**Background**
Police forces want a patrol robot for busy junctions. It drives along the kerb, films offences, reports them and speaks to road users. People must read it at once as a traffic officer, with a high-visibility vest, a face and a cap. A small firm of welders and fitters builds it to order, one force at a time, each with its own colours and number. About 60 are needed a year. Hardened moulds and press tools are ruled out, and two fitters assemble each robot with hand tools.

**Goals**
- Patrol at 1.4 m/s, climb a 15% ramp, and hold there with the power off.
- Keep all four wheels on the ground with a 50 mm step under any one of them.
- Turn round in one sweep between kerbs 4.5 m apart.
- Carry two cameras at least 1,200 mm up. They look 150° to each side, 15° down and 25° up.
- Run for 8 hours at an average of 300 W.
- Let the battery be changed without removing wheels or computers, and let a dead robot be pushed away.

**Constraints**
- Driving straight, it passes a 900 mm gap. It is at most 1,300 mm long, 1,750 mm high and 200 kg.
- Ground clearance is 100 mm, standing level.
- Its front bumper takes a 2,000 N push at the top without bending permanently.
- It works outdoors in rain and road spray, from -20 to 50 °C.
- The supply is 48 V, to suit the depots' chargers.
- It carries the forces' standard lidar, 103 mm across and 72 mm high, with a 1/4-20 UNC thread in its base and a clear view ahead.
- An emergency stop, in a standard 22 mm panel hole, takes the torque off the wheels.

**Design reasoning**

**What the street asks of the chassis**

I plan on 170 kg, or 1,670 N, about 417 N on each wheel. A 15% ramp pulls back with 1,670 × 0.148 = 247 N, and soft tyres add about 50 N. That is 297 N of thrust.

The step sets the wheel size. To climb 50 mm, a 200 mm wheel needs a push of 1.73 times its load, or 722 N. A 400 mm wheel needs 0.88 times, or 368 N. I take 16 x 6.50-8 turf tyres, 400 mm across, on a 600 mm track and a 725 mm wheelbase.

**Steered, not skidded**

Two driven sides without steering would be simpler. But to turn on the spot, all four tyres must slide: 0.7 × 1,670 N × 0.36 m is about 420 N m of yaw. Over the 600 mm track that takes 700 N on each side, or 280 N m at the wheels. The ramp needs only 297 N × 0.2 m = 59 N m. So the front wheels steer, and one motor drives the rear axle through a differential.

At full lock the wheels stand at 35.6° and 26.3°. The outer kingpin then runs at 725 / sin 26.3° = 1,640 mm, and the tyre's outside at about 1,800 mm.

**Four wheels on twisted ground**

Each axle hangs on one rigid swing arm with two dampers. Both wheels of an axle are therefore tied together, and a step under one would lift another. If that were a driven wheel, the differential would spin it. Four independent arms would cure this, but they need jointed drive shafts and twice the arms. Instead the front beam swivels on its arm by 6° each way: 600 × sin 6° = 63 mm across the track.

The springs carry (192 - 154) mm × 7.5 N/mm = 285 N each at ride height, with 30 mm of travel each way. The welded parts of the axles are S355 steel. The steering forks and the bores in welded housings are machined after welding, which would pull them out of line.

**Drive, brake and steering**

A bought 1,000 W motor gives 3.2 N m. Through a 32:1 reducer at 90% that is 92 N m at the wheels, against the 59 needed. At 93 rpm the robot does 1.95 m/s.

A spring-applied brake of 8 N m on the motor could hold 8 × 32 / 0.2 m = 1,280 N. The rear tyres slip first, at 0.7 × 834 = 584 N, against 247 N on the ramp. A latching lever, reached over the left rear tyre, frees it by hand for pushing.

Turning the front tyres at a standstill takes roughly 0.7 × 417 N × 0.05 m = 15 N m a wheel, or 30 for both. The 45 N m worm gearmotor is counted at 40 N m, and a limiter slips at 70. It rides on the front axle, so spring travel does not steer the wheels.

The worm also keeps the front wheels at their last angle when the power is off, and a robot that died in a bend could only be pushed in a circle. So the worm's free end has a 6 mm hexagon socket, behind a rubber plug in the nose. With the isolator off, a ball-ended key 300 mm long, to be supplied with each robot but not in the model yet, reaches it between the bumper's bars. From full lock to straight takes 100 × 35 / 360 = 9.7 turns, at about 30 / (100 × 0.3) = 1 N m if the worm gear is 30% efficient.

**A frame round the battery**

The 48 V, 80 Ah pack is the heaviest bought part, so it lies low between the axles in a cage of 30 mm square S235 tube. At 60 a year, sawn tube and laser-cut plate welded in a jig need no dear tooling.

The pack slides out to the left. The left side panel is its door: with its sonar unplugged and five screws out from below, it drops 10 mm, clear of the deck's skirt, and comes away. Its lamps are unplugged once it is out. Deck, torso and wheels stay on.

**A bumper that yields first**

The hoop is 22 x 4 mm tube, backed by gussets up to its middle bar. From there to the top is 196 mm. With 2,000 N at the top, leaning 14°, each leg carries 970 N × 196 mm / 874 mm³ = 218 MPa, against 355 at yield. That is for a push in the middle; wholly on one leg it would be 435 MPa. The share at a corner is to be worked out before release, and a stronger tube chosen if needed. The frame's nose stays see 1,000 N × 230 mm / 2,657 mm³ = 87 MPa. So the hoop bends before the frame does, and four screws change it.

**A head that turns and cameras that tilt**

A head that nods at the neck fails on room. Tilted 15° down, its chin drops 25 mm at a point 95 mm ahead of the neck, and the collar there is only 23.5 mm below. So the head pans as a whole, and the cameras tilt inside it behind a tinted window.

Both axes use a NEMA 17 stepper with a steel worm on a 50-tooth bronze wheel, rated at 4 N m. Bringing a 6 kg head to 60°/s in a quarter of a second takes about 0.3 N m; the rest covers seals and wind. The worm's 4.5° lead resists being driven backwards.

The head stands on an aluminium mast of T-slot legs and plates, so the thin shells carry only themselves, the 0.8 kg lidar and small fittings.

**Skins without hardened moulds**

The large shells are 4 mm ABS, vacuum-formed on single-sided tools. Nose and tail come off the same one. Small shapes such as the head, bezels and lidar housing are printed in PA12. Each force's colours are then only paint.

The shells lap like tiles: torso over deck, deck over lower body. Sponge and rubber strips close the seams, and a pocket behind the vents drains rain outwards. The side panels stand 3 mm short of nose and tail, because ABS grows more than the aluminium floor.

**Power, stop and cables**

The main path has an 80 A fuse and 16 mm² cores, for 75 A at most. A converter makes 12 V for computers and sensors. The stop button acts through a two-channel safety relay, which takes the torque off both motor controllers and drops contactor and brake, while the computer stays on.

Leads to the axles hang in free loops. Four thin leads reach the head through the hollow 16 mm neck shaft, and stops end the pan just past 170°.

**Building and servicing it**

The frame is welded and coated, then both axles are hung as finished units. Floor, electronics, mast and pan unit follow. Nose, tail and bumper go on, the deck is lowered over the mast, and the torso closes round the pan housing. Head, battery, side panels and wheels come last. A hatch in the back of the deck reaches the fuses and the power board's plugs. The computer's plugs need the chest half of the torso off.

**Check against the brief**

- Speed and ramp: met, 1.95 m/s against 1.4 and 92 N m against 59. The brake holds the ramp.
- Step: met, 63 mm against 50.
- Turning: met, about 3.6 m against 4.5.
- Cameras: met, lenses about 1,375 mm up, 170° each way, 20° down and 30° up, against 1,200 mm, 150°, 15° and 25°.
- Running time: met on paper, 3,840 Wh / 300 W = 12.8 hours against 8. At -20 °C it is to be tested.
- Battery change: met, seven screws and no wheel or computer off.
- Pushing: met. The lever frees the brake, and 9.7 turns of the key at about 1 N m straighten the wheels of a robot that died at full lock.
- Size: met, 760 x 1,160 x 1,570 mm with the wheels straight, against 900 x 1,300 x 1,750. At full lock the front tyres stand about 900 mm wide.
- Mass: about 170 of 200 kg by estimate, to be weighed.
- Clearance: standing level, 111 mm under the bumper's legs against 100, but drawn on unloaded tyres. Their sinkage is to be measured, and the bumper mounted higher if it passes 11 mm. At full spring travel its legs come 30 mm lower or more.
- Bumper: met in the middle, 218 MPa against 355; open at the corners.
- Supply, lidar and stop: met, with a 48 V pack, a 104 mm seat under a hood open ahead and a 22.5 mm hole.
- Rain and temperature: to be tested.
- Two fitters with hand tools: not shown. Hand presses for bearings and clinch nuts are to be chosen before release.
- Officer's look: vest colour, face and cap are drawn, to be tried on road users.

Two weak spots stay open. The bumper is no crash absorber: by estimate, a rigid wall met above 0.4 m/s bends it. The forces must say if that will do at 1.4 m/s; if not, it needs a sprung mount.

A kerb at full speed may put 5.7 kN on one tyre, an estimate still to be tested. The swivel spindle then sees 5,700 × 300 / 6,283 = 272 MPa, against 335 at yield. A 20 mm stub axle would see 5,700 × 50 / 785 = 363 MPa at its root, past the 345 at which S355 bar of its thickness yields, and a lost front wheel could tip the robot onto someone. So the stub axle and the bore of its bearings are 25 mm, which gives 5,700 × 50 / 1,534 = 186 MPa. At the rear, the wheel bearing would take about 7.6 kN, beyond its static rating. Such a blow can cost a rear bearing, so a larger one, with its seats, must go in before release.

design.py (build123d, millimetres) builds the pieces and their assembly, and ends with product, the parts list, where each made piece names the folder of its shop programs. Part 1 of 5:

FILE: design.py
"""Traffic police road patrol robot: a sprung four-wheel chassis under formed shells, with a panning head and tilting cameras."""

import functools
import math

from build123d import *


# Wheels and axles
TYRE_D, TYRE_W, RIM_D, FLANGE_D = 400, 160, 203, 234
AXLE_Z = TYRE_D / 2
FRONT_Y, REAR_Y, WHEEL_X = -360, 365, 300
TREAD_PITCHES, TREAD_DEPTH = 44, 6  # all knobs alike
WHEEL_PCD, WHEEL_PILOT, WHEEL_DISC = 100, 60, 8  # PCD 100, four M10

# Shells. A row is: z, half width, front y, back y, fullness, taper to the ends, y of the widest place, rise of the front
WALL, BOND, SLACK = 4, 0.1, 0.3
NECK_Y = 80
BELT_ROW = (0, 331, -511, 511, 7.5, 0.31, 0)
BELT_Z, BELT_H, BELT_T = 558, 16, 4
TUB_TOP, TUB_INSET, TUB_DRAFT = 566, 6, 5
NOSE_Z, SIDE_Z, ARCH_Z, SEAM_Y, SEAM = 140, 150, 458, 440, 0.3  # the lower body is four formed panels, parted near its corners
PANEL_GAP = 3  # filled by a sponge strip: each end of a side panel grows 0.9 against the floor at 50 C, and is trimmed within 0.5
ARCH_SEAM_Y, ARCH_SEAM_W, ARCH_SEAM_DEPTH = -240, 2, 1  # the seam over the front wheel is a routed line
NOSE_EDGE = ((106, 60), (128, 385), (200, ARCH_Z))  # x, z
FRONT_ARCH, REAR_ARCH, ARCH_R = (-172, -80), (225, 112), 45  # y at the top and at the bottom
POD_X, POD_Y, POD_TOP, POD_R, POD_DRAFT = 351, 40, 440, 1200, 2
DECK_TOP, WAIST_Z = 830, 816
DECK_ROWS = (
    (536, 334, -514, 514, 7.5, 0.31, 0), (556, 332, -512, 512, 7.5, 0.31, 0), (576, 330, -510, 510, 7.5, 0.31, 0),
    (585, 325, -505, 505, 7.5, 0.31, 0), (591, 314, -495, 494, 7.5, 0.31, 0), (607, 272, -462, 444, 6.6, 0.27, 20),
    (614, 258, -450, 428, 6.2, 0.25, 28), (627, 250, -443, 418, 6.2, 0.23, 30), (648, 244, -431, 411, 6, 0.21, 32),
    (674, 239, -396, 404, 5.2, 0.21, 42), (705, 235, -338, 397, 4.3, 0.21, 60), (742, 231, -276, 389, 3.6, 0.22, 75),
    (780, 228, -232, 380, 3.1, 0.22, 80), (816, 223, -205, 371, 2.9, 0.22, 80), (850, 218, -185, 362, 2.9, 0.21, 80))
TORSO_ROWS = (
    (785, 233, -229, 384, 2.9, 0.23, 80), (816, 228, -211, 376, 2.9, 0.22, 80), (880, 219, -174, 359, 3.1, 0.2, 80),
    (960, 206, -132, 336, 3.2, 0.17, 80), (1020, 195, -106, 318, 3.2, 0.14, 80), (1100, 180, -78, 292, 3, 0.13, 80),
    (1158, 167, -61, 270, 2.8, 0.13, 80), (1182, 159, -53, 258, 2.7, 0.12, 80), (1195, 144, -43, 238, 2.6, 0.1, 80),
    (1200, 112, -22, 198, 2.3, 0.05, 80), (1205, 52, 28, 132, 2, 0, 80), (1208, 12, 68, 92, 2, 0, 80))
DISPLAY_Z, DISPLAY_W, DISPLAY_H = 920, 166, 84
CHEST_Z, CHEST_W, CHEST_H, EYE_PITCH = 1138, 54, 88, 40
STOP_Z, STOP_POD_D, BUTTON_D = 1100, 60, 22  # IEC 60947-5-1 panel hole
VENT_Z, VENT_PITCH, VENT_W, VENT_H = 950, 18, 140, 8
OVAL_Z, OVAL_H, OVAL_W, OVAL_T = 968, 250, 70, 6
SLOT_Z, SLOT_W, SLOT_H = 414, 276, 62
PLATE_Z, PLATE_W, PLATE_H, PLATE_LEAN = 525, 144, 50, 25
DEPTH_Y, DEPTH_Z, DEPTH_W, DEPTH_H, DEPTH_L, CUP_WALL = -518, 475, 74, 26, 34, 3
SONAR_X, SONAR_Z, SIDE_SONAR_Y, SONAR_PITCH, SONAR_W, SONAR_H, SONAR_T, SONAR_DEPTH = 148, 471, -165, 26, 62, 40, 4, 20
LAMP_Z, LAMP_YS, LAMP_W, LAMP_H = 508, (-75, 175), 96, 34
SOCKET_ZS, PANEL_HOLE = (460, 390), 22.5
SOCKET_FLANGE, SOCKET_T, SOCKET_HOLES, SOCKET_D, SOCKET_L, GLAND_L, GLAND_X = 64, 5, 50, 50, 40, 14, 12  # isolator and charge socket
NOSE_SCREW_X, NOSE_SCREW_Z, NOSE_SPACER = 52, 182, 20
WORM_HOLE, WORM_HOLE_X, WORM_HOLE_Z = 20, 40, 308  # a hand key passes here, between the bumper's bars, to the steering's worm
LINER_XS, LINER_ZS, LINER_T, LINER_SCREW_XS, LINER_SCREW_ZS = (130, 282), (265, 493), 2, (145, 215), (290, 450)
LIDAR_Y, LIDAR_Z, LIDAR_D, LIDAR_H, HOOD_D = -452, 708, 103, 72, 132
RING_Z, WINDOW_Z, HOOD_Z, HOOD_LID_Z, HOOD_TOP = 692, 720, 768, 790, 801
PEDESTAL_SCREW_X, PEDESTAL_SCREW_Z, PEDESTAL_FRONT = 28, 683, 52
QUARTER, LIDAR_DOWELS, LIDAR_FLOOR = 6.35, 88.9, 4.8  # the lidar's face: 1/4-20 UNC and two 4 mm dowel holes
PANE_T, TAPPING_PILOT = 3, 2.8
LIDAR_CABLE_Y, LIDAR_GLAND_Y, LIDAR_GLAND_Z, DUCT_D, SPINE_W = 82, 61, 7, 20, 30  # the lidar's cable leaves its side, and turns down behind it
DECK_HOLES = ((25, LIDAR_CABLE_Y), (8, 25))  # diameter, and y from the lidar: the pedestal's spigot and peg
HATCH_Z, HATCH_W, HATCH_H, HATCH_LAP, HATCH_T, HATCH_GAP, RIVET_NUT_D = 722, 240, 120, 24, 3, 1.5, 6  # reaches fuses, plugs and fan filters

# Head, about the neck's axis
HEAD_WALL, HEAD_FLOOR, BROW_Z, JAW_X, JAW_Z = 3, 1238, 1437.5, 70, 1230
BROW_X, BROW_PLAY = 89, 0.5  # the walls of the window's rebate end here, and the brow comes down between them
HEAD_ROWS = (
    (1228, 96, -98, 90, 4, 0, 0), (1244, 110, -111, 104, 4.2, 0, 0), (1268, 117, -117, 113, 4.4, 0, 0), (1340, 123, -120, 121, 4.4, 0, 0),
    (1395, 121, -116, 120, 4, 0, 0), (1430, 117, -108, 116, 3.6, 0, 0), (1470, 112, -94, 112, 3.2, 0, 0))
FACE_Y, FACE_Z, FACE_W, FACE_H, FACE_DEPTH, FACE_T, TAPE_T = -130, 1347, 206, 184, 54, 3, 0.8
EAR_X, EAR_T, EAR_CORNERS, EAR_R = 122, 18, ((-52, 1364), (-50, 1318), (6, 1354)), 21
CAP_Z, CAP_RAKE, BAND_H = 1426, 13, 28
BAND_ROW = (0, 129, -136, 134, 2.5, 0, 0)
CROWN_ROWS = (  # the sides lean in from the rim
    (BAND_H, 138, -145, 145, 2.5, 0, 0, 0), (46, 137, -149, 142, 2.5, 0, -4, 8), (64, 135.5, -153, 138, 2.45, 0, -8, 16), (79, 132, -154, 133, 2.4, 0, -10, 21),
    (89, 121, -145, 120, 2.35, 0, -10, 21), (95, 85, -108, 82, 2.2, 0, -12, 15), (98, 30, -46, 20, 2, 0, -13, 5))
PEAK_CURVE, PEAK_HALF, PEAK_T = ((25, 1421), (-80, 1446), (-184, 1457)), 148, 3
CROWN_WALL, CROWN_HOLE, CROWN_SCREWS = 3, 4, ((30, 9), (150, 9), (270, 32))  # angle, and height over the band
HEAD_SEAM = 38  # head and band are printed in halves; the band's are lapped, bonded and filled
COLLAR_D, COLLAR_Z, COLLAR_T, NECK_D = 200, 1206.5, 8, 100
COLLAR_SEAL_D, COLLAR_SEAL_H = 96, 12

# Bumper
BUMPER_LOAD = 2000  # N at its top, nearly twice the drive's peak thrust; the hoop yields at 3.2 kN, before the frame does, and unscrews
BUMPER_D, BUMPER_WALL, BUMPER_R, BUMPER_LEAN = 22, 4, 50, 14
BUMPER_Y, BUMPER_HALF, BUMPER_H, BUMPER_SPLAY, BUMPER_TAIL = -520, 104, 248, 5.5, 16
BUMPER_BARS, BAR_D, BAR_WALL, BAR_SHORT = (0, 52, 146), 20, 3, 8
BUMPER_PLATE_T, GUSSET_Y, GUSSET_TOE = 12, -473, 6

# Fasteners and fits
CLEAR = {3: 3.4, 4: 4.5, 5: 5.5, 6: 6.6, 8: 9, 10: 11}
PITCH = {3: 0.5, 4: 0.7, 5: 0.8, 6: 1, QUARTER: 1.27, 8: 1.25, 10: 1.5, 12: 1.75, 16: 2}
INSERT_D, LEAD_IN, TIGHT, SLIP = 5, 0.5, 0.01, 0.015
CLINCH = {4: (5.4, 7.9, 2), 6: (8.7, 11, 4)}  # hole, body, height
PEG_D, PEG_L, PEG_SOCKET = 6, 16, 10
KEY, KEY_DEPTH, KEYWAY_DEPTH = 6, 3.5, 2.8  # DIN 6885 A
BRAKE_KEY, BRAKE_KEY_DEPTH, BRAKE_KEYWAY_DEPTH, BRAKE_KEY_L = 5, 3, 2.3, 20  # DIN 6885 A
SHORT_THREAD, CAP_THREAD, HUB_THREAD, POST_THREAD = 10, 12, 17, 18

# Frame
TUBE, TUBE_WALL, LUG_T, ARM_T, BULKHEAD_T, TRAY_T = 30, 2, 5, 8, 2, 3
CROSS_TUBE_WALL, LUG_TOE_L, LUG_TOE_H = 3, 22, 10
CAGE_X, CAGE_YS, CAGE_ZS = 245, (-85, 135), (155, 485)
CAGE_Y = sum(CAGE_YS) / 2
RAIL_X, RAIL_Z, END_Y, STAY_X, FOOT_Z, FLOOR_BOLT_Y = 140, CAGE_ZS[1] + TUBE, 440, 75, 135, 415
TRAY_Z, TAIL_Z = CAGE_ZS[0] + TUBE / 2, 310
NOSE_STAY_WALL, FOOT_HALF, FOOT_YS = 3, 96, (-458, -402)
CRUSH_D, CRUSH_WALL, CRUSH_HOLE, CRUSH_SINK = 14, 2.5, 14.3, 17  # 9/16 inch reamer
SCANNER_Y, SCANNER_Z = -452, SLOT_Z - 46
BATTERY, BATTERY_FOOT, BATTERY_PLUG = (410, 180, 280), 4, (220, -20, 265)
GUIDE_W, GUIDE_PLAY = 14, 1
BRACKET_W, BRACKET_T, BRACKET_FOOT, BRACKET_LEG, BRACKET_HOLE = 30, 2, 40, 26, 30
BRACKET_X, BRACKET_YS, PANEL_WASHER, PANEL_DROP = 90, (-350, -122, 215, 350), 1.6, TUB_TOP - BELT_Z + 2

# Floor and mast
PLATE_T, LEG, LEG_L, FLOOR_GAP, SPONGE_T = 6, 30, 296, 3, 4
FLOOR_TOP = RAIL_Z + TUBE / 2 + PLATE_T
SHELF_TOP = FLOOR_TOP + LEG_L + PLATE_T
MAST_TOP = SHELF_TOP + LEG_L + PLATE_T
LOWER_LEG_YS, UPPER_LEG_SPAN = (-40, 180), (160, 120)
DECK_POST_X, DECK_POST_Y = 250, 275
RIB_SCREWS = [(172, NECK_Y + y) for y in (-14, 14)]
GROMMET_D, FAN, FAN_HOLES, SPEAKER_D, SPEAKER_PCD = 36, 80, 71.5, 66, 78
FAN_AT, SPEAKER_AT = (205, 75), (202, -195)
FLOOR_GROMMETS = [(BATTERY_PLUG[0], CAGE_Y + BATTERY_PLUG[1]), (0, -400), (0, 400), (100, 245), (205, -42), (-205, -42), (0, -190), (50, 380)]
SHELF_GROMMETS = [(120, NECK_Y), (-120, NECK_Y)]
UNIT_FOOT, SOCKET_H = 4, 6
UNITS = {  # x, y, z; length, width, height; sockets
    "Computer": ((0, -295, FLOOR_TOP), (200, 140, 56), 16), "Drive controller": ((0, 125, FLOOR_TOP), (180, 100, 52), 6),
    "Steering controller": ((-65, -125, FLOOR_TOP), (90, 64, 34), 5), "Network switch": ((65, -125, FLOOR_TOP), (90, 64, 28), 5),
    "Inertial unit": ((80, -55, FLOOR_TOP), (40, 40, 20), 1), "Lidar interface": ((-65, -62, FLOOR_TOP), (70, 44, 26), 3),
    "Converter": ((-63, 15, FLOOR_TOP), (100, 76, 40), 2), "Safety relay": ((65, 15, FLOOR_TOP), (100, 64, 26), 8),
    "Contactor": ((0, 222, FLOOR_TOP), (100, 46, 56), 7), "Main fuse": ((150, 355, FLOOR_TOP), (66, 28, 28), 3),
    "Fuse block": ((135, 300, FLOOR_TOP), (110, 50, 34), 6), "Charge diode": ((150, 388, FLOOR_TOP), (50, 30, 20), 3),
    "Charge fuse": ((195, 232, FLOOR_TOP), (50, 28, 24), 2),
    "Image module": ((0, 10, SHELF_TOP), (96, 90, 44), 7), "Router": ((0, 245, SHELF_TOP), (110, 56, 26), 2)}
POWER_BOARD, POWER_BOARD_AT = (176, 100), (-70, 320)
HEAD_BOARD, HEAD_BOARD_AT = (110, 76), (0, 160)
BOARD_T, BOARD_POST, BOARD_MARGIN, PLUG_PITCH, PLUG_MARGIN = 1.6, 10, 4.5, 18, 10
POWER_PLUGS = (("Right lamps", "Right fan", "Computer", "Network", "Lidar", "Scanner", "Control", "Left lamps"), ("Head", "Supply", "Stop", "Coil", "Brake", "Left fan"))
HEAD_PLUGS = (("Supply", "Image", "Call", "Router"), ("Pan motor", "Pan home", "Tilt home", "Tilt motor"))

# Suspension
PIVOT_X, PIVOT_OFFSET, FORK_GAP, PIN_D, BUSH_D, BUSH_FLANGE, BOSS_D, END_PLAY = 100, 35, TUBE, 16, 22, 2, 32, 0.6
FRONT_PIVOT_Y, REAR_PIVOT_Y = CAGE_YS[0] - TUBE / 2 - PIVOT_OFFSET, CAGE_YS[1] + TUBE / 2 + PIVOT_OFFSET
FORK_PLAY = 0.6  # sleeves and damper balls go into the coated forks by hand; the long pivot lugs are drawn onto the sleeves, the balls are shimmed
SLEEVE_D, SLEEVE_L, SLEEVE_BORE = PIN_D - 0.04, FORK_GAP - FORK_PLAY, 10.2
PIVOT_BUSH, PIVOT_SEAL, PIVOT_WASHER = (PIN_D, 18, 20), (PIN_D, 22, 3), (16.2, 30, 1)  # bore, outside, length; the bush to ISO 3547
BOSS_L, DAMPER_BALL, BALL_NECK = SLEEVE_L - 2 * (PIVOT_WASHER[2] + END_PLAY), 20, 13.2
EYE_RISE, DAMPER_L, STROKE = 57, 218, 30
BUMP_STOP, SPRING_SPIGOT = (12, 32, 40), 8  # bore, outside, length; the damper's body meets the rubber at half of the stroke
SPRING_D, SPRING_WIRE, SPRING_COILS, SPRING_SEAT, SPRING_FREE = 52, 5, 8, 32, 192  # 7.5 N/mm, 285 N at ride height
SPRING_L = DAMPER_L - 2 * SPRING_SEAT

# The front beam swivels on its swing arm, so that all four wheels keep their load (within 50 N) over a step of 60 under one of them
SWIVEL_RANGE, SWIVEL_DROP, SWIVEL_Y, SWIVEL_L, SWIVEL_D = 6, 5, -245, 95, 55
SWIVEL_Z, SWIVEL_BUSH = AXLE_Z - SWIVEL_DROP, (40, 44, 30)  # ISO 3547: bore, outside, length
SWIVEL_SEAL, SWIVEL_WASHER, SWIVEL_SHOULDER, NIPPLE_HOLE = (40, 47, 4), (40.2, 55, 2), 60, 20
SPINDLE_SEAT, SPINDLE_SHANK, SPINDLE_COLLAR = 40, 42, 55  # it yields at 7.0 kN on one tyre; a kerb at full speed gives up to 5.7
SPINDLE_WASHER, LINK_TUBE, LINK_Y = 5, 70, -197

# Front axle and steering
BEAM_W, BEAM_H, BEAM_WALL, BEAM_HALF, KINGPIN_X = 40, 60, 3, 165, 215
FORK_FACING, FORK_LAND = 0.5, 24  # the kingpin's fork is milled inside after welding, and masked
KINGPIN_L = BEAM_H + 2 * FORK_FACING - 0.1
KNUCKLE, STUB_SEAT, KNUCKLE_H = 40, 5.5, KINGPIN_L - 2 * BUSH_FLANGE - END_PLAY
STEER_ARM, ACKERMANN, PITMAN_L, PITMAN_HALF, PITMAN_T, PITMAN_BORE, STEER_RANGE = 90, 8, 80, 22, 15, 18, 35  # at full lock the wheels stand at 35.6 and 26.3 degrees
LOCK_STOP, HORN_X, HORN_R = 38, 58, 10  # a horn on each steering arm meets the beam at that angle
PITMAN_KEY_L, NIPPLE_Z = 22, -5
STEER_Y = FRONT_Y + STEER_ARM - PITMAN_L
ROD_Z, BALL_W, BALL_WASHER, ROD_END_L, ROD_THREAD = AXLE_Z + BEAM_H / 2 + 1, 12, 1.6, 36, 14
BALL_SEAT, ROD_HOLE = BALL_W / 2 + BALL_WASHER, 8.2
TIE_L = KINGPIN_X - ACKERMANN - PITMAN_HALF
STEER_PLATE_Z, STEER_POST_X, STEER_PCD, STEER_PILOT, GEARMOTOR_H = ROD_Z + 36, 76, 75, 60, 71
WHEEL_BEARING = (20, 47, 14, 28.6)  # 6204-2RS C3: bore, outside, width, inner ring
HUB_BEARING, HUB_WASHER = (25, 47, 12, 32), (13, 30, 6)  # front: 6005-2RS C3, as a 20 mm stub axle would yield at a kerb; DIN 7349
HUB_D, HUB_T, HUB_IN, HUB_OUT, HUB_SEAT = 124, 12, -50, 16, HUB_BEARING[1] - 2 * TIGHT  # N7
HUB_FLOAT = 0.8  # the outboard bearing is pressed home on the spacer, and stays so far off its shoulder
ENCODER_STUB, ENCODER_HUB, ENCODER_GAP = 8, 9, 1

# Rear axle
REDUCER_HALF, AXLE_D, AXLE_END_D, AXLE_END_X, CAP_PCD, CAP_T = 60, 50, 65, 245, 56, 10
MOTOR_AT, MOTOR_D, MOTOR_L, MOTOR_PCD, BRAKE_L = (-98, 92), 110, 130, 130, 34
MOTOR_TAIL, BRAKE_HUB_D, BRAKE_HUB_Z = 15, 26, 13
SHAFT_X0, SHAFT_X1, KEY_L, KEY_XS = 28, WHEEL_X + 6, 28, (45, 270)
SEAL, CAP_SPIGOT, AXLE_DOWEL, AXLE_DOWEL_Y = (35, 47, 7), 2, 8, 46
LEVER_ANGLE, LEVER_R, LEVER_Z, LEVER_L, LEVER_W, LEVER_T, LEVER_RANGE = 100, 52, 20, 80, 12, 4, 30  # the brake's hand release, reached over the left rear tyre

# Pan and tilt
MODULE, TEETH, WORM_D, WHEEL_W, BACKLASH, WORM_TIP, WORM_L = 1.25, 50, 16, 10, 0.06, 0.9, 24
HELIX = math.degrees(math.asin(MODULE / WORM_D))
WHEEL_D = MODULE * TEETH / math.cos(math.radians(HELIX))
LEAD = math.pi * WHEEL_D / TEETH
CENTRES = (WHEEL_D + WORM_D) / 2
MESH_Z, BLOCK_HALF, BLOCK_CHEEK, BLOCK_BASE, BLOCK_NARROW, GEAR_BORE, GEAR_HUB, GEAR_SCREW_Z, FLAG_R, RECESS = 26, 37, 8, 7, 12, 25, 36, 12, 24, 0.5
WORM_SCREW_Z, RETAINER_T, RETAINER_BORE, RETAINER_PCD = 15, 4, 13, 24
PAN_RANGE, TILT_RANGE, OVERRUN, STOP_D, PAN_STOP_R, TILT_STOP_Y = 170, (-20, 30), 2, 6, 40, 25
NEMA, NEMA_HOLES, NEMA_PILOT, STEPPER_L = 42, 31, 22, 48  # NEMA 17
PAN_BEARING, TILT_BEARING, WORM_BEARING = (30, 55, 13, 38), (20, 32, 7, 23.8), (5, 16, 5, 8.5)  # 6006, 6804, 625
HOUSING_D, HOUSING_PILOT, HOUSING_PCD, COLLAR_PCD, NECK_HOLE, NECK_PCD, NECK_BORE, PAN_FLANGE = 76, 68, 88, 66, 90, 46, 16, 56
PAN_Z, HOUSING_FLANGE, HOUSING_SEAT = MAST_TOP - PLATE_T, 7, PAN_BEARING[1] - 2 * TIGHT  # N7
TILT_Y, TILT_Z = -80, 1335  # the axis lies just under the lenses: at 30 degrees up they look through the window's flat, and pass under the peak
YOKE_Z, YOKE_HALF, CHEEK_X, CHEEK_T, CHEEK_W, CHEEK_Y, CHEEK_SCREW_Y = 1246, 104, 80, 10, 64, -26, 22
CAMERA_FLAT, CAMERA_T, CAMERA_Y, ZOOM_X, ZOOM_L, NIGHT_X, NIGHT_L = 9.5, 4, -16, 50, 86, -24, 62
HEAD_SCREWS = [(96, -45), (-96, -45), (22, 66), (-22, 66)]
PAN_POSE = 1.5 * 360 / TEETH

# ---------------------------------------------------------------- sculpted bodies

LOW = (Align.CENTER, Align.CENTER, Align.MIN)
HIGH = (Align.CENTER, Align.CENTER, Align.MAX)
CUT, KEEP = Mode.SUBTRACT, Mode.INTERSECT
SIDES = (1, -1)
CAP_PLANE = Plane(Location((0, 0, CAP_Z), (-CAP_RAKE, 0, 0)))


def tan(degrees):
    return math.tan(math.radians(degrees))


def polar(radius, degrees):
    return radius * math.cos(math.radians(degrees)), radius * math.sin(math.radians(degrees))


def bolt_circle(pcd, angles=(45, 135, 225, 315)):
    return [polar(pcd / 2, a) for a in angles]


def corners(width, length, x=0, y=0):
    return [(x + a * width / 2, y + b * length / 2) for a in SIDES for b in SIDES]


def block(x0, x1, y0, y1, z0, z1, mode=Mode.ADD):
    add(Solid.make_box(x1 - x0, y1 - y0, z1 - z0, Plane((x0, y0, z0))), mode=mode)


def rod(d, z0, z1, at=((0, 0),), plane=Plane.XY, mode=Mode.ADD):
    """Cylinders square to the plane, from z0 to z1 above it."""
    add([Solid.make_cylinder(d / 2, z1 - z0, Plane(plane.location * Pos(x, y, z0))) for x, y in at], mode=mode)


def bore(d, z0, z1, at=((0, 0),), plane=Plane.XY):
    rod(d, z0, z1, at, plane, CUT)


def mirrored(part):
    with BuildPart() as other:
        add(part.mirror(Plane.YZ))
    return other.part


def eased(rows, count):
    """Rows at even steps, on curves that pass through the given ones and never overshoot them."""
    steps = [math.hypot(b[0] - a[0], max(abs(v - u) for u, v in zip(a[1:4], b[1:4]))) ** 0.6 for a, b in zip(rows, rows[1:])]
    rates = [[(v - u) / h for u, v in zip(a, b)] for a, b, h in zip(rows, rows[1:], steps)]
    slopes = [rates[0], *([2 * p * q / (p + q) if p * q > 0 else 0 for p, q in zip(a, b)] for a, b in zip(rates, rates[1:])), rates[-1]]
    out = []
    for i in range(count):
        s, k = i * sum(steps) / (count - 1), 0
        while k < len(steps) - 1 and s > steps[k]:
            s, k = s - steps[k], k + 1
        t, h = s / steps[k], steps[k]
        out.append([(1 + 2 * t) * (1 - t) ** 2 * a + t * (1 - t) ** 2 * h * p + t * t * (3 - 2 * t) * b + t * t * (t - 1) * h * q
                    for a, b, p, q in zip(rows[k], rows[k + 1], slopes[k], slopes[k + 1])])
    return out


def ring(z, half, front, back, full, taper, widest, rise=0.0, count=40):
    """Points round one row, from the back. Fullness 2 is an ellipse, 8 nearly a rectangle."""
    points, middle = [], (front + back) / 2
    for k in range(count):
        c, s = polar(1, 360 * k / count)
        r = (abs(s) ** full + abs(c) ** full) ** (-1 / full)
        u, v = -r * s, r * c
        points.append(Vector(half * u * (1 - taper * v * v), middle + v * (back - middle) + (widest - middle) * (1 - v * v), z - rise * v))
    return points


def heading(loop, k):
    n = len(loop)
    return (loop[(k + 1) % n] - loop[k - 1]) * 8 - (loop[(k + 2) % n] - loop[k - 2])


def closed_spline(points):
    return Wire([Edge.make_spline(points, periodic=True, parameters=list(range(len(points) + 1)))])


def ruled(row, *levels):
    """A solid with straight flanks through the row's outline, drawn in by inset at each level (z, inset)."""
    loop = ring(*row)
    outward = [heading(loop, k).cross(Vector(0, 0, 1)).normalized() for k in range(len(loop))]
    return Solid.make_loft([closed_spline([p - out * inset + Vector(0, 0, z) for p, out in zip(loop, outward)]) for z, inset in levels], ruled=True)


@functools.cache
def skin(rows, inset=0.0, lid=False):
    """The smooth solid through the rows; with inset, the one that lies so far inside it. lid: the top is part of the skin."""
    count = 2 * len(rows) + 6
    net, wires = [ring(*row) for row in eased(rows, count)], []
    for i, loop in enumerate(net):
        points, up = [], (loop[0] - loop[len(loop) // 2]).cross(loop[len(loop) // 4] - loop[0]).normalized()
        for k, p in enumerate(loop):
            out = heading(loop, k).cross(net[min(i + 1, count - 1)][k] - net[max(i - 1, 0)][k]).normalized()
            if lid and i == count - 1:
                out = (out + up) / (1 + out.dot(up))
            elif i in (0, count - 1):
                flat = heading(loop, k).cross(up).normalized()
                out = flat / flat.dot(out)
            points.append(p - out * inset)
        wires.append(closed_spline(points))
    return Solid.make_loft(wires)


def hollow(rows, wall, lid=False):
    """The shell of even wall under a skin, open below."""
    bodies = [skin(rows, depth, lid).faces() for depth in (0, wall)]
    (foot, top), (inner_foot, inner_top) = (faces.filter_by(GeomType.PLANE).sort_by(Axis.Z) for faces in bodies)
    tops = [top, inner_top] if lid else [Face(top.outer_wire(), [inner_top.outer_wire()])]
    flanks = [faces.filter_by(GeomType.BSPLINE)[0] for faces in bodies]
    return Solid(Shell([*flanks, Face(foot.outer_wire(), [inner_foot.outer_wire()]), *tops]))


def seat(body, start, way):
    """The tangent plane where a line from start leaves the body: z points out, x lies level."""
    point, normal = max(body.find_intersection_points(Axis(start, way)), key=lambda hit: hit[0].dot(Vector(way)))
    return Plane(point, Vector(0, 0, 1).cross(normal), normal)


@functools.cache
def tub(inset=0.0):
    """The lower body before its wheel arches are cut."""
    level = TUB_INSET + inset / math.cos(math.radians(TUB_DRAFT))
    return ruled(BELT_ROW, *((z, level + (TUB_TOP - z) * tan(TUB_DRAFT)) for z in (NOSE_Z - 30, TUB_TOP + 30)))


def torso(inset=0.0):
    return skin(TORSO_ROWS, inset, True)


def opening(width, height, radius, z, x=0, grow=0.0):
    """A window's outline as seen from the front or the side."""
    with BuildSketch() as shape:
        with Locations((x, z)):
            if 2 * radius < min(width, height):
                RectangleRounded(width + 2 * grow, height + 2 * grow, radius + grow)
            elif width == height:
                Circle(radius + grow)
            else:
                SlotOverall(max(width, height) + 2 * grow, 2 * (radius + grow), rotation=90 * (height > width))
    return shape.sketch


SLOT = (SLOT_W, SLOT_H, SLOT_H / 2, SLOT_Z)
DEPTH = (DEPTH_W, DEPTH_H, 5, DEPTH_Z)
DEPTH_CUP = (DEPTH_W + 2 * CUP_WALL, DEPTH_H + 2 * CUP_WALL, 5 + CUP_WALL, DEPTH_Z)
DEPTH_SCREWS = [(s * 22.5, 0) for s in SIDES]
SONAR_EYES, SONAR_SCREWS = [(s * SONAR_PITCH / 2, 0) for s in SIDES], [(0, s * 15) for s in SIDES]
HATCH = (HATCH_W, HATCH_H, 20, HATCH_Z)
LAMP = (LAMP_W, LAMP_H, 6, LAMP_Z)
DISPLAY = (DISPLAY_W, DISPLAY_H, 9, DISPLAY_Z)
CHEST = (CHEST_W, CHEST_H, CHEST_W / 2, CHEST_Z)
STOP_POD = (STOP_POD_D, STOP_POD_D, STOP_POD_D / 2, STOP_Z)
SOCKET_BORE, SOCKET_SCREWS = SOCKET_D + 2, corners(SOCKET_HOLES, SOCKET_HOLES)
NOSE_SCREWS, LINER_SCREWS = [(s * NOSE_SCREW_X, 0) for s in SIDES], [(x, z) for x in LINER_SCREW_XS for z in LINER_SCREW_ZS]
NOSE_WINDOWS = [SLOT, DEPTH_CUP]
TAIL_WINDOWS = [(SOCKET_BORE, SOCKET_BORE, SOCKET_BORE / 2, z) for z in SOCKET_ZS]
CHEST_WINDOWS = [DISPLAY, CHEST]
BACK_WINDOWS = [STOP_POD, *((VENT_W, VENT_H, VENT_H / 2, VENT_Z + k * VENT_PITCH) for k in range(4))]


# ---------------------------------------------------------------- lower body

@functools.cache
def prow(inset):
    """The nose, with its returns into the wheel arches and the raised field behind the bumper. The tail comes off the same tool."""
    base = Plane.XZ.offset(SEAM_Y - 25)
    with BuildPart() as recess:
        with BuildSketch(base) as arch:
            Polygon(*NOSE_EDGE[::-1], (420, NOSE_EDGE[0][1]), (420, ARCH_Z), align=None)
            fillet([v for v in arch.vertices() if v.X < 400 and v.Y > 100], 70)
            if inset:
                offset(amount=inset, kind=Kind.INTERSECTION)
        extrude(amount=120)
        draft(recess.faces().filter_by(Plane.XZ, reverse=True), base, -4)
    with BuildPart() as body:
        add(tub(inset))
        block(-400, 400, -600, 25 - SEAM_Y, 0, 700, KEEP)
        add([recess.part, recess.part.mirror(Plane.YZ)], mode=CUT)
        front = body.faces().filter_by(GeomType.BSPLINE).sort_by(SortBy.AREA)[-1]
        fillet([e for e in front.edges() if NOSE_Z < e.center().Z < ARCH_Z + 20], 12 - inset)
        with BuildSketch(seat(tub(inset), (0, 0, 245), (0, -1, 0)).offset(-2)):
            with Locations((0, inset * tan(TUB_DRAFT))):
                RectangleRounded(174 - 2 * inset * tan(10), 182 - 2 * inset * tan(10), 20)
        extrude(amount=4, taper=70)
    return body.part


def end_sonar_seats():
    return [seat(tub(), (s * SONAR_X, 0, SONAR_Z), (0, -1, 0)) for s in SIDES]


def side_sonar_seat(side):
    return seat(tub(), (0, SIDE_SONAR_Y, LAMP_Z), (side, 0, 0))


def sonar_holes(plane):
    bore(PANEL_HOLE, -10, 5, SONAR_EYES, plane)
    bore(TAPPING_PILOT, -10, 5, SONAR_SCREWS, plane)


def end_panel(windows):
    with BuildPart() as panel:
        add(prow(0))
        block(-400, 400, -600, -SEAM_Y, NOSE_Z, TUB_TOP, KEEP)
        add(prow(WALL), mode=CUT)
        for window in windows:
            extrude(Plane.XZ * opening(*window), 600, mode=CUT)
        for plane in end_sonar_seats():
            sonar_holes(plane)
    return panel.part


@functools.cache
def field_face():
    """The raised field behind the bumper, between its two screws."""
    return seat(prow(0), (0, 0, NOSE_SCREW_Z), (0, -1, 0))


@functools.cache
def worm_hole_face():
    """The raised field ahead of the steering's worm."""
    return seat(prow(0), (WORM_HOLE_X, 0, WORM_HOLE_Z), (0, -1, 0))


def make_nose_panel():
    with BuildPart() as panel:
        add(end_panel(NOSE_WINDOWS))
        bore(CLEAR[4], -10, 5, NOSE_SCREWS, field_face())
        bore(WORM_HOLE, -10, 5, plane=worm_hole_face())
    return panel.part


def make_steering_plug():
    """Closes the hole through which a hand key turns the steering's worm"""
    with BuildPart() as plug:
        rod(WORM_HOLE + 6, 0, 2)
        rod(WORM_HOLE + 0.6, -WALL - 4, 0)
    return plug.part


def socket_seats():
    return [seat(tub(), (0, 0, z), (0, -1, 0)) for z in SOCKET_ZS]


def make_tail_panel():
    with BuildPart() as panel:
        add(end_panel(TAIL_WINDOWS))
        for plane in socket_seats():  # isolator and charge socket
            bore(CLEAR[4], -10, 5, SOCKET_SCREWS, plane)
    return panel.part


SOCKET_PLACES = [(0, (z - SOCKET_ZS[0]) / polar(1, TUB_DRAFT)[0]) for z in SOCKET_ZS]
SOCKET_THREADS = [(x, y + level) for _, level in SOCKET_PLACES for x, y in SOCKET_SCREWS]


def make_socket_plate():
    """Lies inside the tail, and takes the screws of isolator and charge socket"""
    half = SOCKET_FLANGE / 2 + 2
    return plate(both_sides((half, SOCKET_PLACES[1][1] - half), (half, half)), PLATE_T, 5, (SOCKET_BORE, SOCKET_PLACES), (4, SOCKET_THREADS))


def make_arch_liner():
    """The inner wall of a wheel arch, as a flat sheet screwed to the bulkhead"""
    (x0, x1), (z0, z1) = LINER_XS, LINER_ZS
    return plate([(x0, z0), (x1, z0), (x1 + (z1 - z0) * tan(TUB_DRAFT), z1), (x0, z1)], LINER_T, 5, (CLEAR[4], LINER_SCREWS))


def between_arches(margin, z0, z1):
    """Corners (y, z) of the field between the wheel arches, drawn in by margin."""
    edge = lambda arch, z: arch[1] + (arch[0] - arch[1]) * (z - SIDE_Z) / (ARCH_Z - SIDE_Z)
    shift = lambda arch: margin * math.hypot(1, (arch[0] - arch[1]) / (ARCH_Z - SIDE_Z))
    return [*((edge(REAR_ARCH, z) - shift(REAR_ARCH), z) for z in (z0, z1)), *((edge(FRONT_ARCH, z) + shift(FRONT_ARCH), z) for z in (z1, z0))]


@functools.cache
def flank(inset):
    """The left side of the lower body, with the pod over the battery's end."""
    root = Plane.YZ.offset(270)
    with BuildPart() as pod:
        with BuildSketch(Plane.XZ.offset(-POD_Y)) as section:
            Polygon((200, 90), (POD_X - (POD_TOP - 90) * tan(POD_DRAFT), 90), (POD_X, POD_TOP), (200, POD_TOP + (POD_X - 200) * tan(32)), align=None)
            fillet(section.vertices().sort_by(Axis.X)[-1], 14)
            if inset:
                offset(amount=-inset, kind=Kind.INTERSECTION)
        axis = Axis((POD_X - POD_R, POD_Y, 0), (0, 0, 1))
        revolve(section.sketch.rotate(axis, -20), axis, 40)
        with BuildPart(mode=KEEP) as cheeks:
            with BuildSketch(root):
                Polygon(*between_arches(2 + inset, 60, 560), align=None)
            extrude(amount=100)
            draft(cheeks.faces().filter_by(Plane.YZ, reverse=True), root, 12)
        outside = [f for f in pod.faces() if f.geom_type != GeomType.PLANE]
        fillet([e for f in outside for e in f.edges() if e.bounding_box().size.Z > 1], 10 - inset)
    with BuildPart() as body:
        add(tub(inset))
        add(pod.part)
        block(185, 400, -600, 600, SIDE_Z - 25, TUB_TOP + 25, KEEP)
    return body.part


def wheel_arches():
    """Both arches as seen from the side."""
    with BuildSketch() as arches:
        with Locations((0, ARCH_Z)):
            Rectangle(1100, ARCH_Z - 100, align=(Align.CENTER, Align.MAX))
        Polygon(*between_arches(0, 90, ARCH_Z + 10), align=None, mode=CUT)
        fillet([v for v in arches.vertices() if abs(v.X) < 300 and v.Y > 300], ARCH_R)
    return arches.sketch


def lamp_seats(side):
    return [seat(tub(), (0, y, LAMP_Z), (side, 0, 0)) for y in LAMP_YS]


def arch_seam(side):
    """Both ends of the floor of the seam over the front wheel."""
    return [seat(tub(ARCH_SEAM_DEPTH), (0, ARCH_SEAM_Y, z), (side, 0, 0)).origin for z in (ARCH_Z - 4, TUB_TOP + 4)]


@functools.cache
def make_left_side_panel():
    with BuildPart() as panel:
        add(flank(0))
        block(0, 400, PANEL_GAP - SEAM_Y, SEAM_Y - PANEL_GAP, SIDE_Z, TUB_TOP, KEEP)
        add(flank(WALL), mode=CUT)
        extrude(Plane.YZ * wheel_arches(), 400, dir=(1, 0, 0), mode=CUT)
        with BuildSketch(Plane.XZ.offset(-ARCH_SEAM_Y)):
            Polygon(*((end.X, end.Z) for end in arch_seam(1)), (POD_X, ARCH_Z), align=None)
        extrude(amount=ARCH_SEAM_W / 2, both=True, mode=CUT)
        for plane in lamp_seats(1):
            bore(PANEL_HOLE, -10, 5, plane=plane)
        sonar_holes(side_sonar_seat(1))
    return panel.part


def make_right_side_panel():
    return mirrored(make_left_side_panel())


def seam_seat():
    """Halfway up the left rear seam, in the middle of its strip."""
    return seat(tub(1.2), (0, SEAM_Y - PANEL_GAP / 2, (ARCH_Z + TUB_TOP) / 2), (1, 0, 0))


def seam_places():
    """Left (front, rear), right (front, rear)."""
    (x, y, z), out = seam_seat().origin, seam_seat().z_dir
    lean = math.degrees(math.atan2(-out.Z, out.X))
    return [Location((s * x, -way * y, z), (0, s * lean, 0)) * Rot(90 + 90 * s * way, 0, 0) for s in SIDES for way in SIDES]


def make_seam_strip():
    """Stuck on the side panel's end, and squeezed from 4 to 3 by nose or tail"""
    out = seam_seat().z_dir
    with BuildPart() as strip:
        with BuildSketch():
            Polygon(*((x - y * out.Y / out.X, y) for x, y in both_sides((1.5, -SPONGE_T / 2), (1.5, SPONGE_T / 2))), align=None)
        extrude(amount=(TUB_TOP - ARCH_Z) / 2, both=True)
    return strip.part


def bezel(window, face, depth, room, way=-1, lap=7):
    """A plug for a window that is routed along y: flat at face, with a lap that is bonded inside the shell."""
    with BuildPart() as plug:
        extrude(Plane.XZ.offset(-NECK_Y) * opening(*window, grow=lap), 700, dir=(0, way, 0))
        split(bisect_by=face.offset(-depth), keep=Keep.TOP)
        add(room, mode=KEEP)
        with BuildPart():
            extrude(Plane.XZ.offset(-NECK_Y) * opening(*window, grow=-SLACK if lap > 0 else -BOND), 700, dir=(0, way, 0))
            split(bisect_by=face.offset(-depth), keep=Keep.TOP)
            split(bisect_by=face, keep=Keep.BOTTOM)
    return plug.part


@functools.cache
def slot_face():
    return seat(tub(), (0, 0, SLOT_Z), (0, -1, 0))


def make_slot_bezel():
    face = slot_face()
    with BuildPart() as frame:
        add(bezel(SLOT, face, 10, tub(WALL + BOND), lap=-1))
        extrude(face * opening(*SLOT[:3], 0, grow=-3), -PANE_T, mode=CUT)
        extrude(face * opening(*SLOT[:3], 0, grow=-8), -30, mode=CUT)
    return frame.part


def make_scanner_window():
    with BuildPart() as pane:
        extrude(opening(*SLOT[:3], 0, grow=-3.5), PANE_T)
    return pane.part


@functools.cache
def plate_face():
    wall = seat(tub(), (0, 0, PLATE_Z), (0, -1, 0))
    return Plane(Location(wall.origin - Vector(0, 15, 0), (90 - PLATE_LEAN, 0, 0)))


def make_plate_pod():
    """The wedge that carries the number plate. Its cup fits the nose's window, and the depth camera is screwed to the cup's floor."""
    face = plate_face()
    top, tip = (face.from_local_coords((0, s * (PLATE_H / 2 + 1), 0)) for s in SIDES)
    foot, floor = SLOT_Z + SLOT_H / 2 + 6, Plane((0, DEPTH_Y + DEPTH_L, DEPTH_Z), (1, 0, 0), (0, -1, 0))
    with BuildPart() as pod:
        with BuildSketch(Plane.YZ):
            Polygon((top.Y, top.Z), (tip.Y, tip.Z), (tip.Y + 26, foot), (-480, foot), (-480, top.Z), align=None)
        extrude(amount=100, both=True)
        with BuildSketch(Plane.XZ.offset(480)):
            Polygon((-76, foot - 20), (76, foot - 20), (96, top.Z + 20), (-96, top.Z + 20), align=None)
        extrude(amount=55, taper=15, mode=KEEP)
        add(tub(-BOND), mode=CUT)
        extrude(floor.offset(-CUP_WALL) * opening(*DEPTH_CUP[:3], 0, grow=-SLACK), DEPTH_L - CUP_WALL)
        extrude(floor * opening(*DEPTH[:3], 0), 100, mode=CUT)
        bore(CLEAR[3], -CUP_WALL, 0, DEPTH_SCREWS, floor)
        bore(16, -CUP_WALL, 0, plane=floor)
    return pod.part


def make_number_plate():
    with BuildPart() as plate:
        with BuildSketch() as outline:
            Trapezoid(PLATE_W, PLATE_H, 85, rotation=180)
            fillet(outline.vertices(), 3)
        extrude(amount=2)
    return plate.part


# ---------------------------------------------------------------- deck and lidar

@functools.cache
def hatch_screw_seats():
    return [seat(skin(DECK_ROWS), (x, 0, z), (0, 1, 0)) for x, z in corners(HATCH_W + 30, HATCH_H - 40, y=HATCH_Z)]


def make_deck():
    with BuildPart() as deck:
        add(hollow(DECK_ROWS, WALL))
        block(-400, 400, -600, 600, BELT_Z, DECK_TOP, KEEP)
        for d, y in DECK_HOLES:
            bore(d, 620, 720, [(0, LIDAR_Y + y)])
        extrude(Plane.XZ * opening(*HATCH), -600, mode=CUT)
        add([Solid.make_cylinder(RIVET_NUT_D / 2, 16, plane.offset(-10)) for plane in hatch_screw_seats()], mode=CUT)
    return deck.part


def make_hatch():
    with BuildPart() as hatch:
        extrude(Plane.XZ * opening(*HATCH, grow=HATCH_LAP), -600)
        add(skin(DECK_ROWS, -HATCH_GAP - HATCH_T), mode=KEEP)
        add(skin(DECK_ROWS, -HATCH_GAP), mode=CUT)
        add([Solid.make_cylinder(CLEAR[5] / 2, 10, plane) for plane in hatch_screw_seats()], mode=CUT)
    return hatch.part


def make_hatch_seal():
    """Squeezed from 2 to 1.5, when the hatch lies on the heads of its rivet nuts"""
    with BuildPart() as seal:
        extrude(Plane.XZ * (opening(*HATCH, grow=9) - opening(*HATCH, grow=1)), -600)
        add(skin(DECK_ROWS, -HATCH_GAP), mode=KEEP)
        add(skin(DECK_ROWS, 2 - HATCH_GAP), mode=CUT)
    return seal.part


def make_belt_strip():
    with BuildPart() as strip:
        add(ruled(BELT_ROW, (BELT_Z, -0.8 - BELT_T), (BELT_Z + BELT_H, 1.5 - BELT_T)))
        add(ruled(BELT_ROW, (BELT_Z - 2, -1), (BELT_Z + BELT_H + 2, 1)), mode=CUT)
    return strip.part


@functools.cache
def deck_post(y):
    """A block bonded under the deck's ledge, which a screw draws down on the floor plate."""
    with BuildPart() as post:
        rod(26, FLOOR_TOP, 620, [(DECK_POST_X, y)])
        add(skin(DECK_ROWS, WALL + BOND), mode=KEEP)
        bore(INSERT_D, FLOOR_TOP, FLOOR_TOP + 14, [(DECK_POST_X, y)])
    return post.part


def make_front_left_deck_post():
    return deck_post(-DECK_POST_Y)


def make_front_right_deck_post():
    return mirrored(deck_post(-DECK_POST_Y))


def make_rear_left_deck_post():
    return deck_post(DECK_POST_Y)


def make_rear_right_deck_post():
    return mirrored(deck_post(DECK_POST_Y))


PEDESTAL_SCREWS = [(s * PEDESTAL_SCREW_X, PEDESTAL_SCREW_Z) for s in SIDES]
HOOD_SCREWS = bolt_circle(115, (55, 125))


def spine(width, z0, z1):
    """The rib behind the lidar's housing that its cable runs in"""
    block(-width / 2, width / 2, 0, LIDAR_CABLE_Y, z0, z1)
    rod(width, z0, z1, [(0, LIDAR_CABLE_Y)])


def make_lidar_pedestal():
    with BuildPart() as pedestal:
        with BuildSketch(Plane.YZ):
            Polygon((-PEDESTAL_FRONT, RING_Z), (-PEDESTAL_FRONT, RING_Z - 18), (14, 612), (85, 612), (85, RING_Z), align=None)
        extrude(amount=60, both=True)
        with BuildSketch(Plane.XY.offset(600)):
            with Locations((0, -PEDESTAL_FRONT)):
                RectangleRounded(112, 132, 18, align=(Align.CENTER, Align.MIN))
        extrude(amount=100, mode=KEEP)
        rod(HOOD_D, RING_Z - 1, WINDOW_Z)
        fillet(pedestal.edges().sort_by(Axis.Z)[-1], 2)
        spine(SPINE_W, RING_Z - 20, WINDOW_Z)
        add(Pos(0, -LIDAR_Y) * skin(DECK_ROWS, -BOND), mode=CUT)
        for d, y in DECK_HOLES:
            foot = seat(skin(DECK_ROWS, WALL), (0.01, LIDAR_Y + y - d / 2, 600), (0, 0, 1)).origin.Z
            rod(d - SLACK, round(foot) - 2, LIDAR_Z - 6, [(0, y)])
        bore(HOOD_D - 6, LIDAR_Z - 6, WINDOW_Z)
        block(-38, 38, 4 - PEDESTAL_FRONT, -25, PEDESTAL_SCREW_Z - 7, LIDAR_Z, CUT)
        bore(DUCT_D, 640, WINDOW_Z, [(0, LIDAR_CABLE_Y)])
        block(-7, 7, 0, LIDAR_CABLE_Y, LIDAR_Z - 6, WINDOW_Z, CUT)
        block(-3, 3, 0, LIDAR_CABLE_Y, RING_Z, LIDAR_Z, CUT)  # rain runs off the cable's bush and out at the foot
        block(-3, 3, -30, 5, PEDESTAL_SCREW_Z - 7, LIDAR_Z, CUT)
        bore(4, 600, RING_Z, [(0, 2)])
        bore(14, LIDAR_Z - 15, LIDAR_Z)
        bore(8, LIDAR_Z - 11, LIDAR_Z, HOOD_SCREWS)
        bore(CLEAR[4], 40, 60, PEDESTAL_SCREWS, Plane.XZ)
    return pedestal.part

def make_lidar_seat():
    """The cup that the lidar stands in; the two screws in the pedestal's front hold its lug."""
    with BuildPart() as cup:
        rod(HOOD_D - 6.6, LIDAR_Z - 6, WINDOW_Z)
        bore(LIDAR_D + 1, LIDAR_Z, WINDOW_Z)
        block(-36, 36, 4 - PEDESTAL_FRONT, -32, PEDESTAL_SCREW_Z - 6, LIDAR_Z - 5)
        bore(INSERT_D, 34, 60, PEDESTAL_SCREWS, Plane.XZ)
        rod(3.6, LIDAR_Z, LIDAR_Z + 4, bolt_circle(LIDAR_DOWELS, (0, 180)))
        bore(7, RING_Z, WINDOW_Z)
        bore(14, RING_Z, LIDAR_Z - LIDAR_FLOOR)
        block(-7, 7, 0, HOOD_D, LIDAR_Z, WINDOW_Z, CUT)
        bore(3.8, RING_Z, WINDOW_Z, HOOD_SCREWS)
    return cup.part


def make_lidar_hood():
    with BuildPart() as hood:
        rod(HOOD_D, WINDOW_Z, HOOD_TOP)
        fillet(hood.edges().sort_by(Axis.Z)[-1], 5)
        add(Pos(0, 0, HOOD_LID_Z) * sleeve(HOOD_D - 2, HOOD_D + 2, 1), mode=CUT)  # the seam of its lid
        spine(SPINE_W, WINDOW_Z, WINDOW_Z + 5)
        block(-7, 7, 0, LIDAR_CABLE_Y, WINDOW_Z, WINDOW_Z + 2, CUT)
        bore(LIDAR_D + 1, WINDOW_Z, HOOD_TOP - 4)
        with BuildSketch(Plane.YZ):
            with Locations((25, HOOD_Z)):
                RectangleRounded(120, 80, 10, align=Align.MAX)
        extrude(amount=HOOD_D, both=True, mode=CUT)
        bore(TAPPING_PILOT, WINDOW_Z, WINDOW_Z + 16, HOOD_SCREWS)
    return hood.part


# ---------------------------------------------------------------- torso

@functools.cache
def torso_screw_seats(side, way):
    return [seat(torso(), (0, NECK_Y + way * 14, OVAL_Z + dz), (side, 0, 0)) for dz in (-85, 85)]


PEGS = [(NECK_Y - 14, OVAL_Z + dz) for dz in (-55, 55)]


@functools.cache
def peg_tips(side):
    return [Plane(seat(torso(), (0, y, z), (side, 0, 0)).origin, z_dir=(side, 0, 0)).offset(-PEG_L) for y, z in PEGS]


def torso_half(way, windows):
    """The torso is formed as two halves, with a seam over the shoulders"""
    with BuildPart() as half:
        add(hollow(TORSO_ROWS, WALL, lid=True))
        block(-300, 300, *sorted((NECK_Y + way * SEAM / 2, way * 500)), WAIST_Z, 1300, KEEP)
        bore(NECK_HOLE, 1150, 1250, [(0, NECK_Y)])
        for window in windows:
            extrude(Plane.XZ.offset(-NECK_Y) * opening(*window), 400, dir=(0, way, 0), mode=CUT)
        add([Solid.make_cylinder(CLEAR[4] / 2, 16, plane.offset(-10)) for side in SIDES for plane in torso_screw_seats(side, way)], mode=CUT)
        if way < 0:
            bore(PEG_D + 2, -300, 300, PEGS, Plane.YZ)
    return half.part


def make_torso_front():
    return torso_half(-1, CHEST_WINDOWS)


def make_torso_back():
    return torso_half(1, BACK_WINDOWS)


def make_vent_baffle():
    """A pocket behind the vents, open above: air leaves over its rim, and rain runs out of the lowest slot"""
    sill = VENT_Z - VENT_H / 2
    with BuildPart() as baffle:
        for wall, mode in ((0, Mode.ADD), (3, CUT)):
            with BuildSketch(Plane.YZ):
                Polygon((308 + wall, sill - 3 + wall), (360, sill - 3 + wall), (360, sill + 84), (280 + wall, sill + 84), align=None)
            extrude(amount=VENT_W / 2 + 8 - wall, both=True, mode=mode)
        add(torso(WALL + BOND), mode=KEEP)
    return baffle.part


@functools.cache
def make_left_rain_strip():
    """Stuck into the back half, it laps under the seam from the collar's seal across the shoulder"""
    with BuildPart() as strip:
        block(NECK_HOLE / 2, 220, NECK_Y - 10, NECK_Y + 10, 1072, 1220)
        add(torso(WALL + BOND), mode=KEEP)
        add(torso(WALL + BOND + 2), mode=CUT)
    return strip.part


def make_right_rain_strip():
    return mirrored(make_left_rain_strip())


@functools.cache
def make_left_torso_rib():
    """Stands on the shelf behind the seam; both halves of the torso are screwed to it."""
    with BuildPart() as rib:
        with BuildSketch(Plane.XZ.offset(-NECK_Y)):
            Polygon((162, SHELF_TOP), (240, SHELF_TOP), (240, 1070), (164, 1070), (202, SHELF_TOP + 6), (162, SHELF_TOP + 6), align=None)
        extrude(amount=23, both=True)
        with BuildSketch(Plane.XZ.offset(-NECK_Y)):
            Polygon((162, SHELF_TOP + 1), (210, SHELF_TOP + 1), (170, 1050), align=None)
        extrude(amount=2.5, both=True)
        add(torso(WALL + 0.03), mode=KEEP)
        add([Solid.make_cylinder(INSERT_D / 2, 30, plane.offset(-28)) for way in SIDES for plane in torso_screw_seats(1, way)], mode=CUT)
        for plane in peg_tips(1):
            bore(PEG_D + 1, -20, 0, plane=plane)
            bore(PEG_SOCKET, 0, PEG_L, plane=plane)
        bore(CLEAR[4], SHELF_TOP, SHELF_TOP + 6, RIB_SCREWS)
    return rib.part


def make_right_torso_rib():
    return mirrored(make_left_torso_rib())


@functools.cache
def make_left_oval_cover():
    """Hides the torso's screws; its two pegs are pushed into rubber sockets in the rib."""
    with BuildPart() as cover:
        extrude(Plane.YZ * opening(OVAL_W, OVAL_H, OVAL_W / 2, OVAL_Z, NECK_Y), 300)
        add(torso(-OVAL_T), mode=KEEP)
        add(torso(-SLACK), mode=CUT)
        add([Solid.make_cylinder(6, 5, plane.offset(-2)) for way in SIDES for plane in torso_screw_seats(1, way)], mode=CUT)
        add([plane * turned((0, (PEG_D, PEG_L + 3))) for plane in peg_tips(1)])
    return cover.part


def make_right_oval_cover():
    return mirrored(make_left_oval_cover())


@functools.cache
def torso_face(z, way, proud):
    """A flat face on the torso's middle line, moved out along y."""
    plane = seat(torso(), (0.01, NECK_Y, z), (0, way, 0))
    return Plane((0, plane.origin.Y + way * proud, z), (-way, 0, 0), (0, plane.z_dir.Y, plane.z_dir.Z))


DISPLAY_FACE, CHEST_FACE, STOP_FACE = (DISPLAY_Z, -1, 0.5), (CHEST_Z, -1, 4), (STOP_Z, 1, 4)
SCREEN = (DISPLAY_W - 8, DISPLAY_H, 5, 0)


def make_display_bezel():
    face = torso_face(*DISPLAY_FACE)
    with BuildPart() as frame:
        add(bezel(DISPLAY, face, 16, torso(WALL + BOND), lap=10))
        extrude(face * opening(*SCREEN, grow=0.5), -PANE_T, mode=CUT)
        extrude(face * opening(*SCREEN, grow=-4.5), -30, mode=CUT)
    return frame.part


def make_display_window():
    with BuildPart() as pane:
        extrude(opening(*SCREEN), PANE_T)
    return pane.part


def make_chest_pod():
    face = torso_face(*CHEST_FACE)
    with BuildPart() as pod:
        add(bezel(CHEST, face, 14, torso(WALL + BOND), lap=5))
        fillet(pod.faces().filter_by(face).sort_by(Axis.Y)[0].edges(), 2)
        bore(PANEL_HOLE, -20, 0, [(0, s * EYE_PITCH / 2) for s in SIDES], face)
        bore(32, -3, 0, [(0, s * EYE_PITCH / 2) for s in SIDES], face)
        bore(3, -20, 0, [(-20, 10)], face)  # microphone port
    return pod.part


def make_stop_pod():
    face = torso_face(*STOP_FACE)
    with BuildPart() as pod:
        add(bezel(STOP_POD, face, 12, torso(WALL + BOND), way=1))
        bore(PANEL_HOLE, -20, 0, plane=face)
        bore(40, -20, -WALL, plane=face)
    return pod.part


def make_collar():
    with BuildPart() as collar:
        with BuildSketch(Plane.XZ) as section:
            Polygon((19, 0), (COLLAR_D / 2, 0), (COLLAR_D / 2, COLLAR_T), (19, COLLAR_T), align=None)
            fillet(section.vertices().group_by(Axis.X)[-1].sort_by(Axis.Y)[-1], 5)
            with Locations((42, COLLAR_T)):  # a dam inside the neck's skirt
                Rectangle(3, 8, align=(Align.CENTER, Align.MIN))
        revolve(axis=Axis.Z)
        block(-3, 3, PAN_STOP_R - 7, PAN_STOP_R + 3, COLLAR_T, COLLAR_T + 17)  # stops the neck's pin just past each end of the pan
        bore(CLEAR[4], 0, COLLAR_T, bolt_circle(COLLAR_PCD))
    return collar.part


def make_collar_seal():
    """Stuck under the collar, round the pan housing; the torso's halves close on it, and squeeze its wall from 10 to 7"""
    return sleeve(HOUSING_D, COLLAR_SEAL_D, COLLAR_SEAL_H)


# ---------------------------------------------------------------- head and cap

FACE, FACE_RIM = (FACE_W, FACE_H, 26, FACE_Z), Plane.XZ.offset(-FACE_Y - FACE_DEPTH)


@functools.cache
def visor(inset):
    """The face window as a solid, from a little behind its rim."""
    with BuildPart() as body:
        extrude(FACE_RIM.offset(-15) * opening(*FACE, grow=-inset), FACE_DEPTH + 15 - inset)
        draft(body.faces().filter_by(Plane.XZ, reverse=True), FACE_RIM, 3)
        fillet(body.faces().sort_by(Axis.Y)[0].edges(), 14 - inset)
    return body.part


def make_face_window():
    with BuildPart() as window:
        add(visor(0))
        block(-200, 200, -200, FACE_Y + FACE_DEPTH, 1200, 1500, KEEP)
        add(visor(FACE_T), mode=CUT)
    return window.part


def make_window_tape():
    with BuildPart() as tape:
        extrude(FACE_RIM * opening(*FACE), -TAPE_T)
        extrude(FACE_RIM * opening(*FACE, grow=-5), -TAPE_T, mode=CUT)
    return tape.part


def ear_outline(radius):
    with BuildSketch() as outline:
        Polygon(*EAR_CORNERS, align=None)
        offset(amount=radius)
    return outline.sketch


CAP_SCREWS = corners(200, 76, y=18)
